**Kick-off: 1U covered horizontal cable management panel**

Installers who fit out network cabinets need a panel that takes the patch cords of a 24-port patch panel or switch mounted directly above or below it, leads them sideways or to the rear, and hides them from the aisle.

**Rack.** EIA-310, 19 inch, one unit: front 482.6 mm wide and at most 43.66 mm high at the posts, M6 screws 465.1 mm apart at 15.875 mm pitch, 450 mm clear between the posts. Cabinets are 600 mm wide. The door leaves 90 mm ahead of the post faces; cabling behind leaves 15 mm.

**Cords.** 24 cords, 5.5 to 6 mm thick, with plugs of 12 x 15 mm. Their weight and pull come to 20 N. Ports spread over 400 mm, and none may be more than 20 mm sideways from a way in. Cords go in from the front with both ends plugged in, at no more than 20 N each, and stay in while the panel is uncovered. All 24 must be able to leave at either end or to the rear. No sharp edge may touch them.

**Access.** Technicians need both hands for the cords, so the cover must stay attached and out of the way by itself, whether the work is above or below. No tools. It shuts with at most 40 N and stays shut against 10 N at a corner.

**Handling and environment.** At most 350 g, so that one hand can hold it while the other starts the screws. Indoor use, up to 50 °C.

**Business.** 50,000 a year. This is a cheap accessory and cost matters a great deal. The maker is a plastics moulder. Its tools have rigid cores and straight slides, no lifters or collapsing cores, and can strip an undercut of no more than 0.25 mm. There is no assembly line: any putting together is done by hand at the packing bench.

**Design reasoning**

## What the cords and the rack ask for

Ports over 400 mm with a way in no more than 20 mm to the side mean openings at 40 mm pitch or less. The cords go in with both ends plugged in, so each opening must be open toward the aisle. Closed rings or holes would need the plug threaded through.

There are three load cases: 20 N of cords on the lower side, a 40 N push on the cover, and a cord forced through an opening.

## A channel of fingers

Open hooks on a plate would guide the cords but not hide them. A slotted duct does both. It could be cut from extruded trunking and fixed to an ear plate, but extrusion is not this maker's trade and the joint adds labour. I mould ears, floor and fingers as one body and add one cover.

Each long side has 11 fingers at 34.5 mm pitch and a post at each end, which gives 12 slots. A port is then at most about 17 mm from a slot's centre. The stems are 15.5 mm wide, so the slots are 19 mm wide, and 16 mm beside the posts.

Plain straight fingers would let cords fall out of a 19 mm slot once the cover is open. T-shaped heads narrow the mouths to about 4.2 mm, and a spur on each post narrows the last one to 4.1 mm. A 6 mm cord has to bend a finger aside to pass, and the sloping shoulders then keep it in. I estimate 13 N and 1.1% strain, to be tested.

The stems taper from 3.3 mm at the floor to about 2.3 mm at their top, inside the heads. If the lower row's 11 fingers share 20 N at head height, each carries 1.8 N on a 41.5 mm lever above the slot's round bottom. That is 75 N mm on a section of 15.5 x 3.0 mm, or about 3 MPa. One finger carrying everything would see about 36 MPa, against a yield of about 40 MPa for flame-retardant ABS, and less at 50 °C. That isn't shown to hold, so the worst sharing has to be worked out before release.

The narrowest exit, between the posts, is 27 mm wide and 61.5 mm high, or 1,660 mm². Twenty-four 6 mm cords packed in squares need 864 mm². Two windows of about 78 x 26 mm lead to the rear and pass the plugs easily.

## Stiffness without weight

The floor is 2.5 mm thick, and the sills under the slots stiffen it. Alone, that section would sag about 25 mm under 40 N at the middle of the 465 mm between screws (FL³/48EI, E = 2,300 MPa, I about 1,480 mm⁴). So I use the room behind the ears for a box beam 10 mm deep, with a 2 mm back skin, a middle web and cross ribs. I rises to about 9,800 mm⁴ and the sag falls to about 4 mm, leaving out the windows' effect.

A solid beam would add about 120 g and break the mass limit. Instead, 14 pockets open to each long side. The beam is 440 mm long and passes between the posts.

At the ears, 20 N acting 75 mm ahead of the posts gives 750 N mm a side. Over outer screws 31.75 mm apart, that is 24 N each.

## A cover that opens either way

A cover that slides off needs 435 mm of free room at one end, and a 600 mm cabinet leaves about 82 mm. A moulded-in film hinge would tie the cover to one edge, and the work may be above or below. So both edges get the same clip, and either clip can act as the hinge.

Four hinge fingers, the first and last of each row, carry a bar between three cheeks. The bar's lower edge, rounded to R0.7, is the pin. The cover's skirt has a hook that reaches 0.7 mm under it. Inside the channel, a springy tongue on the cover presses on the middle cheek with 0.15 mm of preload, so the knuckle is gripped from both sides.

When one edge is pulled free, the other turns on its bars to 105°, where the skirt meets stop ribs. The tongues ride over the cheeks' tips on the way and hold the cover there. The cover weighs about 66 g with its centre about 22 mm from the pin, so the detent must hold 14 N mm. I estimate 29 N mm without friction.

Cross ribs stand 0.5 mm inside the knuckles and stop the cover sliding endwise, shut or open. Along the middle, the plain fingers' lips lie against the skirt above a ridge about 0.2 mm high.

## Shapes that leave the mould

Both pieces are injection moulded in black flame-retardant ABS of class V-0, coloured in the mass. Plain ABS is cheaper and lighter, but it is only class HB, and this duct sits among live equipment. The class must be listed for walls of 1.5 mm; only the hinge bars and the cover's skirts and inner ribs are thinner, and down at their 0.9 mm the grade's class has still to be shown.

The fingers and clips are springs bent by fixed distances, so their forces follow the grade's modulus. I ask for 2,300 to 2,500 MPa. At 2,300 MPa, as for plain ABS, the estimates given here hold. At 2,500 MPa a cord needs 13 x 2,500/2,300 = 14 N to enter, and a row up to 35 x 2,500/2,300 = 38 N to shut, which is as near to 40 N as I will go.

ABS shrinks about 0.5%, against about 1.5% for polypropylene, which makes the 465.1 mm hole span easier to hold.

**Body.** One cavity, with a sprue in the middle of the back, so plastic flows 241 mm to an ear's end and not twice that. The core forms the channel and must draw straight out, so the rows' inner faces recede by 1° from floor to tip and nothing hooks into the channel. The heads gain their outward shape from a knee, formed by two long side slides. The same slides form the slots, the pockets and the hollows of the posts. The plain fingers' heads stand back 0.75 mm from the stems' inner face, so that the core can round the slots' inner edges to R1.

**Cover.** The 0.7 mm hooks are far over the 0.25 mm that can strip, so end slides must form them. That is why the hinge fingers are the outermost ones: the slides reach in about 60 mm, and not the whole length. The middle ridge is low enough to strip once the side slides have freed the skirts. The gate sits on a long edge, away from the show face.

## Putting it together

The only bought parts are the rack's own M6 screws, which the installer has. Lay the body on its back, centre the cover with its cross ribs between the knuckles, and press until four corners click. Ramps on the cheeks and lips lead the skirts in. On site, screw the ears to the posts, open the cover, lay the cords and shut it.

## Check against the brief

- **Rack fit:** met at nominal size. Ears 482.6 x 43.66 mm; three slots of 10.5 x 6.8 mm each, at the standard spacing; beam 440 mm, 443 mm at its blend into the ears, of 450 mm clear. The height is at its limit, so its tolerance must run downward only.
- **Depth:** met. 76.9 of 90 mm ahead of the post faces, 10 of 15 mm behind.
- **Mass:** met, about 303 of 350 g (252.8 cm³ at 1.2 g/cm³), to be checked against the density of the grade chosen.
- **Reach to a slot:** met, about 17 of 20 mm.
- **Exits for 24 cords:** met at the ends (1,660 mm²) and through either window (about 2,000 mm²), for 864 mm² of cords.
- **20 N of cords:** met when shared evenly, at about 3 of 40 MPa. The worst sharing is still to be worked out, and creep at 50 °C to be tested.
- **Cord entry under 20 N:** to be tested; estimate 13 to 14 N.
- **Cords stay in uncovered:** met in the slots for 5.5 to 6 mm cords, behind mouths of 4.2 mm. Slim cords under about 4 mm can slip out. Between its slot and its exit a cord only rests on the lower row, so whether it bows out of the open channel is to be tested; if it does, the channel needs keepers.
- **No sharp edges:** met where the cords turn: slots R1, window mouths R2 and R3, heads' rims R0.3. Missed at the hinge fingers' stop ribs, at the bays between their cheeks and at the ends of the cover's inner ribs and tongues, which have square edges that cords can touch. All of these must be rounded before release, which makes the tools dearer. Two things have to be worked out for it: the stop ribs' height, because rounding their top corners to R0.3 lets the cover turn about 1° too far, and the grip that is lost where rounds shorten the cheeks and tongues. The model still has the square edges.
- **Cover attached and open by itself, either way:** to be tested.
- **Shutting under 40 N:** to be tested; estimate 23 to 38 N for a whole row.
- **10 N at a corner:** to be tested; estimate 12 to 27 N.
- **No tools for the cover:** met.
- **Cords hidden:** met, the 435 x 49 mm cover spans the channel.
- **50 °C:** to be tested, mainly for loss of grip in the tongues.
- **Tooling limits and hand assembly:** met by the layout, with no stripped undercut above 0.2 mm. The end slides have no draft over their 60 mm and must be draw-polished; watch them in the first shots.
- **Cost:** not costed. Two mouldings and no fasteners help, but the slides make the tools dear. Tools and pieces have to be priced for 50,000 a year.

Two weaknesses stay open. Cover and stop ribs are 49 mm high, more than one rack unit, so a second such panel or a deep neighbour cannot sit directly against this one. The buyer must say whether he has such neighbours; if so, both must shrink below the 44.45 mm unit. The open cover is no shelf: I estimate its limit at 20 N on the middle of its free edge, and half that at one end, still to be tested. If he expects more, the cover's skirts and the cheeks that its hooks bear on when open must be thicker.

design.py (build123d, millimetres) builds the pieces and their assembly, and ends with product, the parts list, where each made piece names the folder of its shop programs. Its other words: bodies: what moves as one, the first standing still; joints: a tree, each at 0 in the pose drawn; holds_by: the pair that keeps a setting, or hand, or load; stops: copies that meet at the end of a range; followers: pushed along until they touch; order: each copy with the way it comes from, and how far; show: about six seconds of the product at work; stands: false if it is held, hung or bolted down; mounted: what a wall, door or bench holds; limbs: a latch, tab or flap that bends as part of its piece; carries: the load of its use; yearly: how many are made in a year; spec: the ratings, loads, sizes and flows of such a product; turn: leaves its place by turning; tools: tool points with their payload.

FILE: design.py
"""1U horizontal cable management panel: a moulded finger duct with a snap-on cover that hinges on either row."""

from math import cos, radians, sin, sqrt, tan

from build123d import *

# X runs across the rack, Y is upright in the rack, Z points from the back of the panel to the aisle.

EDGE_R, BLEND_R, DRAFT = 0.7, 1, 0.6
SLOPE = tan(radians(DRAFT))
UPRIGHT = (Align.CENTER, Align.MIN)

# Floor and ears: EIA-310, 19 inch, 1U, with slots for M6 or 10-32 screws
PANEL_W, PANEL_H = 482.6, 43.66
HOLE_SPAN, HOLE_PITCH = 465.1, 15.875
HOLE_L, HOLE_W = 10.5, 6.8
FLOOR, EAR_R = 2.5, 3

# Box beam behind the floor; it goes between the rack's posts
BEAM_L, BEAM_H, BEAM_R = 440, 10, 1.5
SKIN, RIB = 2, 1.6
WEB = 1.6  # down the middle of the beam
WINDOW_X, WINDOW_L, WINDOW_W, WINDOW_R = 123.5, 78, 26, 6
BACK_MOUTH_R, FRONT_MOUTH_R = 3, 2
RIB_XS = (0, 31.5, 63, 98, WINDOW_X, 149, 193.5)
SPRUE_D, SPRUE_SEAT_D, SPRUE_SEAT_H = 7, 14.5, 0.4
FLOOR_Z = BEAM_H + FLOOR

# Finger rows. A rigid core draws out of the channel, so their inner faces only recede from floor to tip.
FINGERS, PITCH = 11, 34.5
ROW_Y = 19
WALL, ROW_DRAFT = 3.3, 1  # at the root, and on the inner face
STEM_W, HEAD_W, TIP_W = 15.5, 30.5, 25.5
SILL_Z, NECK_Z, HEAD_Z, TIP_Z = 21, 65, 69.5, 84.9
SLOT_R, CROWN_R, POINT_R, RIM_R, NOSE_R = 7, 2, 1.2, 0.3, 0.6
RELIEF = 0.75  # the heads stand back from the stems' inner face, so that the core rounds the slots' inner edges
KNEE_Y, KNEE_Z = 20.4, 71  # the heads swell outward to a knee, and lips and cheeks have straight backs
LABEL_W, LABEL_H, LABEL_Z, LABEL_T = 12, 40, 16.5, 0.2
FINGER_XS = [(k - FINGERS // 2) * PITCH for k in range(FINGERS)]

# Knuckles of the first and last finger: three notched cheeks carry a bar, whose lower edge is the hinge pin
KNUCKLE_X = FINGER_XS[-1]
PIN_Y, PIN_Z, PIN_R, BAR_T, BAR_R = 21.9, 79, 0.7, 1.15, 0.25
CHEEK, BAY_W, CHEEK_R, CHEEK_Z = 3.6, 8, 4, 83.2
SWEEP, PLAY = 2.55, 0.2  # the radius that the cover's hook sweeps about the pin, and its room in the notch
ROOF_Z = 79.4  # at the stop, the open cover's hook bears on the notch's roof, close to the cheeks' necks
APEX_Y, LEAD, LEAD_R = 20, 36, 2.5  # the cheeks' tips are a ramp that leads the cover in
BAR_Z = 82.4  # the bar ends under the tips, where the ramp has thinned it
RECESS_W, RECESS_H, RECESS_Z, RECESS_T = 7, 1, 80.1, 0.25
STOP_T, STOP_PITCH, STOP_Y = 1.8, 6.5, 24.5
RAKE = 0.1  # draft under the lips and cheeks
BAR_Y, NOTCH_Y = PIN_Y + PIN_R, PIN_Y - SWEEP - PLAY
BAY_XS = (-(CHEEK + BAY_W) / 2, (CHEEK + BAY_W) / 2)

# Lips of the plain fingers: they step in above the knee, curl outward, and lie against the cover's skirt above its ridge
LIP, LIP_Z, CREST_Z, LIP_R, RAMP_H = 1.6, 84.4, 81.7, 2.7, 5
LIP_LEAD = 40  # the ramp on a lip's nose

# End posts, each with a spur that narrows the last slot
ROW_X = 196.2
POST_X, POST_Y, POST_W, POST_D, POST_R, POST_Z, POST_WALL = 207.3, 21, 20, 7.5, 6, 74, 1.8
SPUR_L, SPUR_ROOT, SPUR_TIP, SPUR_Z = 4.5, 4.5, 2, 70

# Cover: along each side a beaded skirt and an inner guide rib clip the fingertips between them
COVER_L, COVER_W, COVER_T, COVER_R, PLATE_Z = 435, 49, 1.8, 1.5, 85.1
SKIRT, ROOT_R, BEAD_Z, HEEL_R = 1.25, 0.5, 79.3, 2.4
RIDGE, RIDGE_Z = 0.2, 81.2  # inside the skirt, under the lips
SNAP, SEAT_Z, HOOK_R = 0.7, 78.7, 0.4  # beyond the cross ribs the bead is a hook that reaches under the bars
GUIDE, GUIDE_Z, GUIDE_R = 0.9, 78.2, 0.6
GUIDE_Y = 15.2
TONGUE_L, TONGUE_Z, TONGUE_R = 12, 76.3, 0.75  # behind each middle cheek the guide rib is a longer spring with a larger bead
PRELOAD = 0.15  # how far the cheek bends that tongue when the cover is shut
CROSS_T, CROSS_W, CROSS_H, CROSS_Z = 1.1, 3.6, 0.4, 77.4
END_PLAY = 0.5  # between cross rib and knuckle
DEPTH = PLATE_Z + COVER_T
SKIRT_Y, BEAD_Y, HEEL_Z = BAR_Y + PLAY / 4, PIN_Y + SWEEP, PIN_Z - SWEEP
HOOK_Y = BAR_Y - SNAP - HOOK_R * (sqrt(2) - 1)  # the hook's corner before it is rounded
HOOK_Z = SEAT_Z - (SKIRT_Y - HOOK_Y)
CROSS_X = KNUCKLE_X - (HEAD_W - (HEAD_W - TIP_W) * (CROSS_Z - HEAD_Z) / (TIP_Z - HEAD_Z)) / 2 - END_PLAY

# The tongues ride round the cheeks and drop over their tips, which holds the cover open with its skirt on the stop ribs.
# By then the hook stands across the gap between pin and stop ribs, and is too tall to leave by it.
OPEN = 105
STOP_Z = PIN_Z + ((STOP_Y - PIN_Y) * cos(radians(OPEN)) - (SKIRT_Y + SKIRT - PIN_Y)) / sin(radians(OPEN))


def inner_y(z):
    """Where the stems' inner face and the cheeks' backs lie at this height."""
    return ROW_Y - WALL + (z - FLOOR_Z) * tan(radians(ROW_DRAFT))


def outline(*corners):
    """A face through corners (u, v), or (u, v, radius) where they are rounded."""
    face = Face(Wire.make_polygon([corner[:2] for corner in corners]))
    for u, v, radius in (corner for corner in corners if len(corner) == 3):
        face = face.fillet_2d(radius, [face.vertices().sort_by_distance((u, v, 0))[0]])
    return face


def make_base():
    with BuildPart() as base:
        # floor and ears
        with BuildSketch(Plane.XY.offset(BEAM_H)):
            RectangleRounded(PANEL_W, PANEL_H, EAR_R)
        extrude(amount=FLOOR)
        fillet(base.edges().group_by(Axis.Z)[-1], EDGE_R)
        with BuildSketch(Plane.XY.offset(BEAM_H)):
            with GridLocations(HOLE_SPAN, HOLE_PITCH, 2, 3):
                SlotOverall(HOLE_L, HOLE_W)
        extrude(amount=FLOOR, mode=Mode.SUBTRACT)
        # beam, blended into the ears
        end, root = BEAM_L / 2, BEAM_L / 2 + BEAM_H * SLOPE
        with BuildSketch(Plane.XZ):
            add(outline((0, 0), (end, 0, EDGE_R), (root, BEAM_H, BEAM_R), (root + 2 * BEAM_R, BEAM_H), (0, BEAM_H + FLOOR / 2)))
            mirror(about=Plane.YZ)
        extrude(amount=PANEL_H / 2, both=True)
        # pockets, open to both long sides
        ribs = (*RIB_XS, end - SKIN + RIB / 2)
        with BuildSketch(Plane.XZ.offset(PANEL_H / 2)):
            for left, right in zip(ribs, ribs[1:]):
                with Locations(((left + right) / 2, SKIN)):
                    RectangleRounded(right - left - RIB, BEAM_H - SKIN, EDGE_R, align=UPRIGHT)
            mirror(about=Plane.YZ)
        pockets = extrude(amount=-(PANEL_H - WEB) / 2, taper=DRAFT, mode=Mode.SUBTRACT)
        mirror(pockets, Plane.XZ, mode=Mode.SUBTRACT)
        # walled pass-through windows with rounded mouths
        windows = GridLocations(2 * WINDOW_X, 0, 2, 1)
        with BuildSketch(Plane.XY.offset(SKIN)), windows:
            RectangleRounded(WINDOW_L + 2 * SKIN, WINDOW_W + 2 * SKIN, WINDOW_R + SKIN)
        extrude(amount=BEAM_H - SKIN)
        with BuildSketch(), windows:
            RectangleRounded(WINDOW_L, WINDOW_W, WINDOW_R)
        extrude(amount=FLOOR_Z, taper=DRAFT, mode=Mode.SUBTRACT)
        levels = base.edges(Select.LAST).group_by(Axis.Z)
        fillet(levels[0], BACK_MOUTH_R)
        fillet(levels[-1], FRONT_MOUTH_R)
        # seat round the sprue, which is cut off flush
        with BuildSketch():
            Circle(SPRUE_SEAT_D / 2)
            Circle(SPRUE_D / 2, mode=Mode.SUBTRACT)
        extrude(amount=SPRUE_SEAT_H, mode=Mode.SUBTRACT)
    return base.part


def make_stems():
    """Half a row of stems on their sill, from the middle to the post. The slots' edges are rounded on both faces for the cords."""
    root, end = inner_y(FLOOR_Z), ROW_X + POST_WALL + BLEND_R
    with BuildPart() as stems:
        with BuildSketch(Plane.YZ):
            add(outline((ROW_Y, BEAM_H), (ROW_Y, TIP_Z), (inner_y(TIP_Z), TIP_Z),
                        (root, FLOOR_Z, BLEND_R), (root - 1.1 * BLEND_R, FLOOR_Z), (root, BEAM_H)))
        extrude(amount=end)
        with BuildSketch(Plane.XZ) as comb:
            with Locations([(x, 0) for x in (*FINGER_XS, ROW_X + STEM_W / 2) if x >= 0]):
                RectangleRounded(STEM_W, HEAD_Z + BLEND_R, CROWN_R, align=UPRIGHT)
            Rectangle(POST_X, SILL_Z, align=Align.MIN)
            fillet(comb.vertices().filter_by_position(Axis.Y, SILL_Z, SILL_Z), SLOT_R)
        extrude(amount=-ROW_Y, mode=Mode.INTERSECT)
        edges = stems.edges().filter_by(Axis.Y, reverse=True).filter_by_position(Axis.Z, SILL_Z - 1, TIP_Z)
        fillet(edges.filter_by_position(Axis.X, 1, end - 0.1), BLEND_R)
    return stems.part


def make_head(relief, *tip):
    """A T-shaped head with rounded rims. Its section runs from inside the stem over the knee and the corners of its tip."""
    root = NECK_Z - 2
    root_x = STEM_W / 2 - (HEAD_W - STEM_W) / 2 * (NECK_Z - root) / (HEAD_Z - NECK_Z)
    with BuildPart() as head:
        with BuildSketch(Plane.YZ):
            add(outline((inner_y(root) + relief, root), (ROW_Y - RIM_R, root), (KNEE_Y, KNEE_Z, BLEND_R), *tip))
        extrude(amount=HEAD_W / 2, both=True)
        with BuildSketch(Plane.XZ):
            half = [(root_x, root), (HEAD_W / 2, HEAD_Z, POINT_R), (TIP_W / 2, TIP_Z)]
            add(outline(*half, *[(-x, *rest) for x, *rest in reversed(half)]))
        extrude(amount=-STOP_Y, mode=Mode.INTERSECT)
        rims = head.edges().filter_by(Axis.X, reverse=True).filter_by(Axis.Y, reverse=True)
        fillet(rims, RIM_R)
    return head.part


def make_lip():
    back, lead = inner_y(LIP_Z) + RELIEF, tan(radians(LIP_LEAD))
    nose = BAR_Y + NOSE_R * (1 / tan(radians(45 - LIP_LEAD / 2)) - 1)
    return make_head(RELIEF, (back + LIP, KNEE_Z + RAMP_H, LIP_R), (back + LIP, CREST_Z - RAKE, BLEND_R), (nose, CREST_Z, NOSE_R),
                     (nose - (LIP_Z - CREST_Z) * lead, LIP_Z, NOSE_R), (back, LIP_Z, LIP_R))


def make_bay():
    """The room between two cheeks: behind and over the bar, and down the inside of the head."""
    foot, back = NECK_Z - 3, BAR_Y - BAR_T
    with BuildPart() as bay:
        with BuildSketch(Plane.YZ):
            Polygon((GUIDE_Y, foot), (inner_y(foot) + RELIEF, foot), (inner_y(STOP_Z) + RELIEF, STOP_Z), (back, STOP_Z),
                    (back, BAR_Z), (BAR_Y, BAR_Z), (BAR_Y, DEPTH), (GUIDE_Y, DEPTH))
        extrude(amount=BAY_W / 2, both=True)
        draft(bay.faces().filter_by(Axis.X), Plane.XY.offset(PIN_Z), -DRAFT)
    return bay.part


def make_knuckle():
    ramp_z, back, foot = TIP_Z - (BAR_Y - APEX_Y) / tan(radians(LEAD)), BAR_Y - BAR_T, PIN_Z - PIN_R
    with BuildPart() as knuckle:
        add(make_head(0, (KNEE_Y, STOP_Z, NOSE_R), (NOTCH_Y, STOP_Z, NOSE_R), (NOTCH_Y, ROOF_Z - RAKE, BLEND_R), (BAR_Y, ROOF_Z, NOSE_R),
                      (BAR_Y, ramp_z, LEAD_R), (APEX_Y, TIP_Z, NOSE_R), (inner_y(CHEEK_Z), CHEEK_Z, CHEEK_R)))
        # between the cheeks the bar reaches down as the hinge pin, and the bays behind it are open to the channel
        with BuildSketch(*[Plane.YZ.offset(x) for x in BAY_XS]):
            add(outline((BAR_Y, ROOF_Z + NOSE_R), (BAR_Y, foot, PIN_R), (back, foot, BAR_R), (back, ROOF_Z + NOSE_R)))
        extrude(amount=BAY_W / 2, both=True)
        with Locations([(x, 0) for x in BAY_XS]):
            add(make_bay(), mode=Mode.SUBTRACT)
        # a recess in the bar's outer face
        with BuildSketch(Plane.XZ.offset(-BAR_Y)), Locations((0, RECESS_Z)):
            Rectangle(RECESS_W, RECESS_H, align=UPRIGHT)
        extrude(amount=RECESS_T, mode=Mode.SUBTRACT)
        # stop ribs for the open cover
        with BuildSketch(*[Plane.YZ.offset(k * STOP_PITCH) for k in (-1, 0, 1)]):
            Polygon((ROW_Y - BLEND_R, NECK_Z), (ROW_Y, NECK_Z), (STOP_Y, HEAD_Z), (STOP_Y, STOP_Z), (ROW_Y, STOP_Z))
        extrude(amount=STOP_T / 2, both=True)
    return knuckle.part


def make_spur():
    tip, root = ROW_X - SPUR_L, ROW_X + POST_WALL + 2 * BLEND_R
    with BuildPart() as spur:
        with BuildSketch(Plane.XZ.offset(-KNEE_Y)):
            half = [(root, SPUR_ROOT / 2), (ROW_X, SPUR_ROOT / 2, POINT_R), (tip, SPUR_TIP / 2, BLEND_R)]
            add(outline(*[(x, SPUR_Z + z, *r) for x, z, *r in half], *[(x, SPUR_Z - z, *r) for x, z, *r in reversed(half)]))
        extrude(amount=KNEE_Y - inner_y(SPUR_Z) - RELIEF)
        fillet(spur.edges().filter_by(Axis.Y, reverse=True).filter_by(Axis.Z, reverse=True), RIM_R)
    return spur.part


def make_column(inset):
    """A D-shaped column with its flat side outward: the post, or, set in by a wall, its hollow."""
    with BuildPart() as column:
        with BuildSketch(Plane.XY.offset(FLOOR_Z)), Locations((POST_X, POST_Y)):
            RectangleRounded(POST_W - 2 * inset, 2 * (POST_D - inset), POST_R - inset)
        extrude(amount=POST_Z - FLOOR_Z - inset)
        draft(column.faces().filter_by(Plane.XY, reverse=True), Plane.XY.offset(FLOOR_Z), DRAFT)
        levels = column.edges().group_by(Axis.Z)
        fillet(levels[-1] + levels[0] if inset else levels[-1], BLEND_R)
        split(bisect_by=Plane.XZ.offset(-POST_Y))
        if not inset:
            fillet(column.faces().sort_by(Axis.Y)[-1].edges().sort_by(Axis.Z)[1:], EDGE_R)
    return column.part


def make_body():
    with BuildPart() as body:
        add([make_stems(), make_spur(), make_column(0)])
        add(make_column(POST_WALL), mode=Mode.SUBTRACT)
        mirror(about=Plane.YZ)
        with Locations([(x, 0) for x in FINGER_XS[1:-1]]):
            add(make_lip())
        with GridLocations(2 * KNUCKLE_X, 0, 2, 1):
            add(make_knuckle())
        # raised label field on the middle finger; its twin on the other row
        with BuildSketch(Plane.XZ.offset(-ROW_Y)), Locations((0, LABEL_Z)):
            Rectangle(LABEL_W, LABEL_H, align=UPRIGHT)
        extrude(amount=-LABEL_T)
        mirror(about=Plane.XZ)
        add(make_base())
    return body.part


def skirt_section(*edge):
    """A skirt, from its inner root over the corners of its edge to the bead on its outer face."""
    outer = SKIRT_Y + SKIRT
    return outline((SKIRT_Y - (PLATE_Z - SEAT_Z) * SLOPE, PLATE_Z, ROOT_R), *edge, (BEAD_Y, BEAD_Z, HOOK_R), (outer, BEAD_Z + BEAD_Y - outer),
                   (outer, PLATE_Z, ROOT_R), (COVER_W / 2, PLATE_Z), (SKIRT_Y, DEPTH - EDGE_R), (SKIRT_Y - BLEND_R, PLATE_Z))


def make_cover():
    heel_y = HOOK_Y + HOOK_Z - HEEL_Z
    with BuildPart() as cover:
        # between the cross ribs the skirt's edge flares to lead the lips in
        with BuildSketch(Plane.YZ):
            add(skirt_section((SKIRT_Y, HOOK_Z), ((SKIRT_Y + BEAD_Y) / 2, HEEL_Z, ROOT_R), (BEAD_Y, HOOK_Z, HEEL_R)))
            with Locations((SKIRT_Y + ROOT_R - RIDGE, RIDGE_Z)):
                Circle(ROOT_R)
        extrude(amount=CROSS_X)
        # beyond them it is a hook with faces at 45 degrees, whose back is round about the pin
        with BuildSketch(Plane.YZ.offset(CROSS_X)):
            add(skirt_section((SKIRT_Y, SEAT_Z), (HOOK_Y, HOOK_Z, HOOK_R), (heel_y, HEEL_Z, NOSE_R), (BEAD_Y, HEEL_Z + BEAD_Y - heel_y, HEEL_R)))
        extrude(amount=COVER_L / 2 - CROSS_X)
        # guide rib, and its tongue
        root, tip = GUIDE / 2 + (PLATE_Z - GUIDE_Z) * SLOPE, GUIDE / 2
        with BuildSketch(Plane.YZ), Locations((GUIDE_Y, 0)):
            add(outline((tip, GUIDE_Z), (root, PLATE_Z, ROOT_R), (2 * GUIDE + ROOT_R, PLATE_Z), (0, DEPTH - EDGE_R),
                        (-2 * GUIDE - ROOT_R, PLATE_Z), (-root, PLATE_Z, ROOT_R), (-tip, GUIDE_Z)))
            with Locations((0, GUIDE_Z)):
                Circle(tip)
        extrude(amount=COVER_L / 2)
        # the rib is beaded only beyond the cross ribs, where it has room to spring off the core
        with BuildSketch(Plane.YZ.offset(CROSS_X)), Locations((GUIDE_Y, GUIDE_Z)):
            Circle(GUIDE_R)
        extrude(amount=COVER_L / 2 - CROSS_X)
        bead = inner_y(TONGUE_Z) + PRELOAD - TONGUE_R
        with BuildSketch(Plane.YZ.offset(KNUCKLE_X)):
            add(outline((GUIDE_Y - tip, GUIDE_Z), (GUIDE_Y - tip, TONGUE_Z - TONGUE_R, TONGUE_R), (bead, TONGUE_Z - TONGUE_R),
                        (bead, TONGUE_Z + TONGUE_R), (GUIDE_Y + tip, TONGUE_Z + TONGUE_R + ROOT_R), (GUIDE_Y + tip, GUIDE_Z)))
            with Locations((bead, TONGUE_Z)):
                Circle(TONGUE_R)
        extrude(amount=TONGUE_L / 2, both=True)
        # cross rib: deep at the skirt, so that it still meets the knuckle when the cover is open, and low at the guide rib, which must bend
        with BuildSketch(Plane.YZ.offset(CROSS_X)):
            add(outline((GUIDE_Y, PLATE_Z), (GUIDE_Y, PLATE_Z - CROSS_H), (GUIDE_Y + 2 * GUIDE, PLATE_Z - CROSS_H),
                        (SKIRT_Y - CROSS_W, CROSS_Z, ROOT_R), (SKIRT_Y + ROOT_R, CROSS_Z), (SKIRT_Y + ROOT_R, PLATE_Z)))
        extrude(amount=-CROSS_T)
        mirror(about=Plane.YZ)
        mirror(about=Plane.XZ)
        # face plate; its round corners trim the skirts' ends
        with BuildSketch(Plane.XY.offset(PLATE_Z)):
            RectangleRounded(COVER_L, COVER_W, COVER_R)
        extrude(amount=COVER_T)
        with BuildSketch(Plane.XY.offset(POST_Z)):
            RectangleRounded(COVER_L, COVER_W, COVER_R)
        extrude(amount=DEPTH - POST_Z, mode=Mode.INTERSECT)
        fillet(cover.edges().group_by(Axis.Z)[-1], EDGE_R)
    return cover.part


if __name__ == "__main__":
    assembly = Compound(children=[
        Location() * make_body(),  # Body-1
        Location() * make_cover(),  # Cover-1
    ])

# The fingers are leaf springs, and those of the lower (-Y) row carry the cords. The cover's hooks push the knuckles in against
# the tongues, which takes about 12 N a corner to shut and 17 N to open. The cross ribs keep the cover in the middle, shut or open.
FLEX_Z, ROOT_Z = SILL_Z + (LIP_Z - SILL_Z) / 3, PLATE_Z - ROOT_R
ROWS = {"lower": -1, "upper": 1}
LEAVES = {f"{row} finger {k}": (x, side) for row, side in ROWS.items() for k, x in enumerate(FINGER_XS, 1)}
LOWER_ROW = [name for name, (x, side) in LEAVES.items() if side < 0]

product = {
    "name": "1U horizontal cable management panel",
    "yearly": 50000,
    "pieces": {
        "Body": {"folder": "body", "material": "ABS V-0", "finish": "#2b2b2d plastic"},
        "Cover": {"folder": "cover", "material": "ABS V-0", "finish": "#2b2b2d plastic"},
    },
    "bodies": {"duct": ["Body-1"], "cover": ["Cover-1"]},
    "joints": [{"name": "open", "type": "turn-slide", "on": "duct", "moves": "cover", "at": [0, PIN_Y, PIN_Z], "axis": [-1, 0, 0],
                "range": {"turn": [0, OPEN], "slide": [-END_PLAY, END_PLAY]}, "holds_by": ["upper finger 1", "upper guide rib"]}],
    "stops": [{"joint": "open.turn", "at": OPEN, "between": ["Cover-1", "upper finger 1"]},
              {"joint": "open.slide", "at": END_PLAY, "between": ["Cover-1", "upper finger 1"]},
              {"joint": "open.slide", "at": -END_PLAY, "between": ["Cover-1", f"upper finger {FINGERS}"]}],
    "limbs": [*({"name": name, "of": "Body-1", "at": [x, side * (ROW_Y - WALL / 2), FLEX_Z], "axis": [side, 0, 0], "range": [0, 1.2],
                 "box": [[x - PITCH / 2, side * ROW_Y - POST_D, FLEX_Z], [x + PITCH / 2, side * ROW_Y + POST_D, DEPTH]]}
                for name, (x, side) in LEAVES.items()),
              *({"name": f"{row} guide rib", "of": "Cover-1", "at": [0, side * GUIDE_Y, ROOT_Z], "axis": [-side, 0, 0], "range": [0, 6],
                 "box": [[-COVER_L, side * GUIDE_Y - 2 * GUIDE, POST_Z], [COVER_L, side * GUIDE_Y + 2 * GUIDE, ROOT_Z]]}
                for row, side in ROWS.items())],
    "followers": [*({"joint": name, "between": [name, "Cover-1"], "toward": -1} for name in LOWER_ROW),
                  *({"joint": f"{row} guide rib", "between": [f"{row} guide rib", f"{row} finger 1", f"{row} finger {FINGERS}"], "toward": -1} for row in ROWS)],
    "order": [{"put": ["Body-1"]}, {"put": ["Cover-1"], "from": [0, 0, 1], "travel": 15}],
    "show": [{"move": {"open.turn": OPEN}, "seconds": 2.5}, {"move": {"open.turn": OPEN}, "seconds": 1}, {"move": {"open.turn": 0}, "seconds": 2.5}],
    "carries": [{"on": LOWER_ROW, "newtons": 20, "way": [0, -1, 0]}],  # 24 cords along the row
    "stands": False,
    "mounted": ["Body-1"],
    "spec": {"size": [483, 49, 85], "grams": 303, "mates": [["Body-1", "rack 19 1U"]],
             "swap": {"pull": [0, 0, 1], "grip": "Body-1", "tools": True}},
}
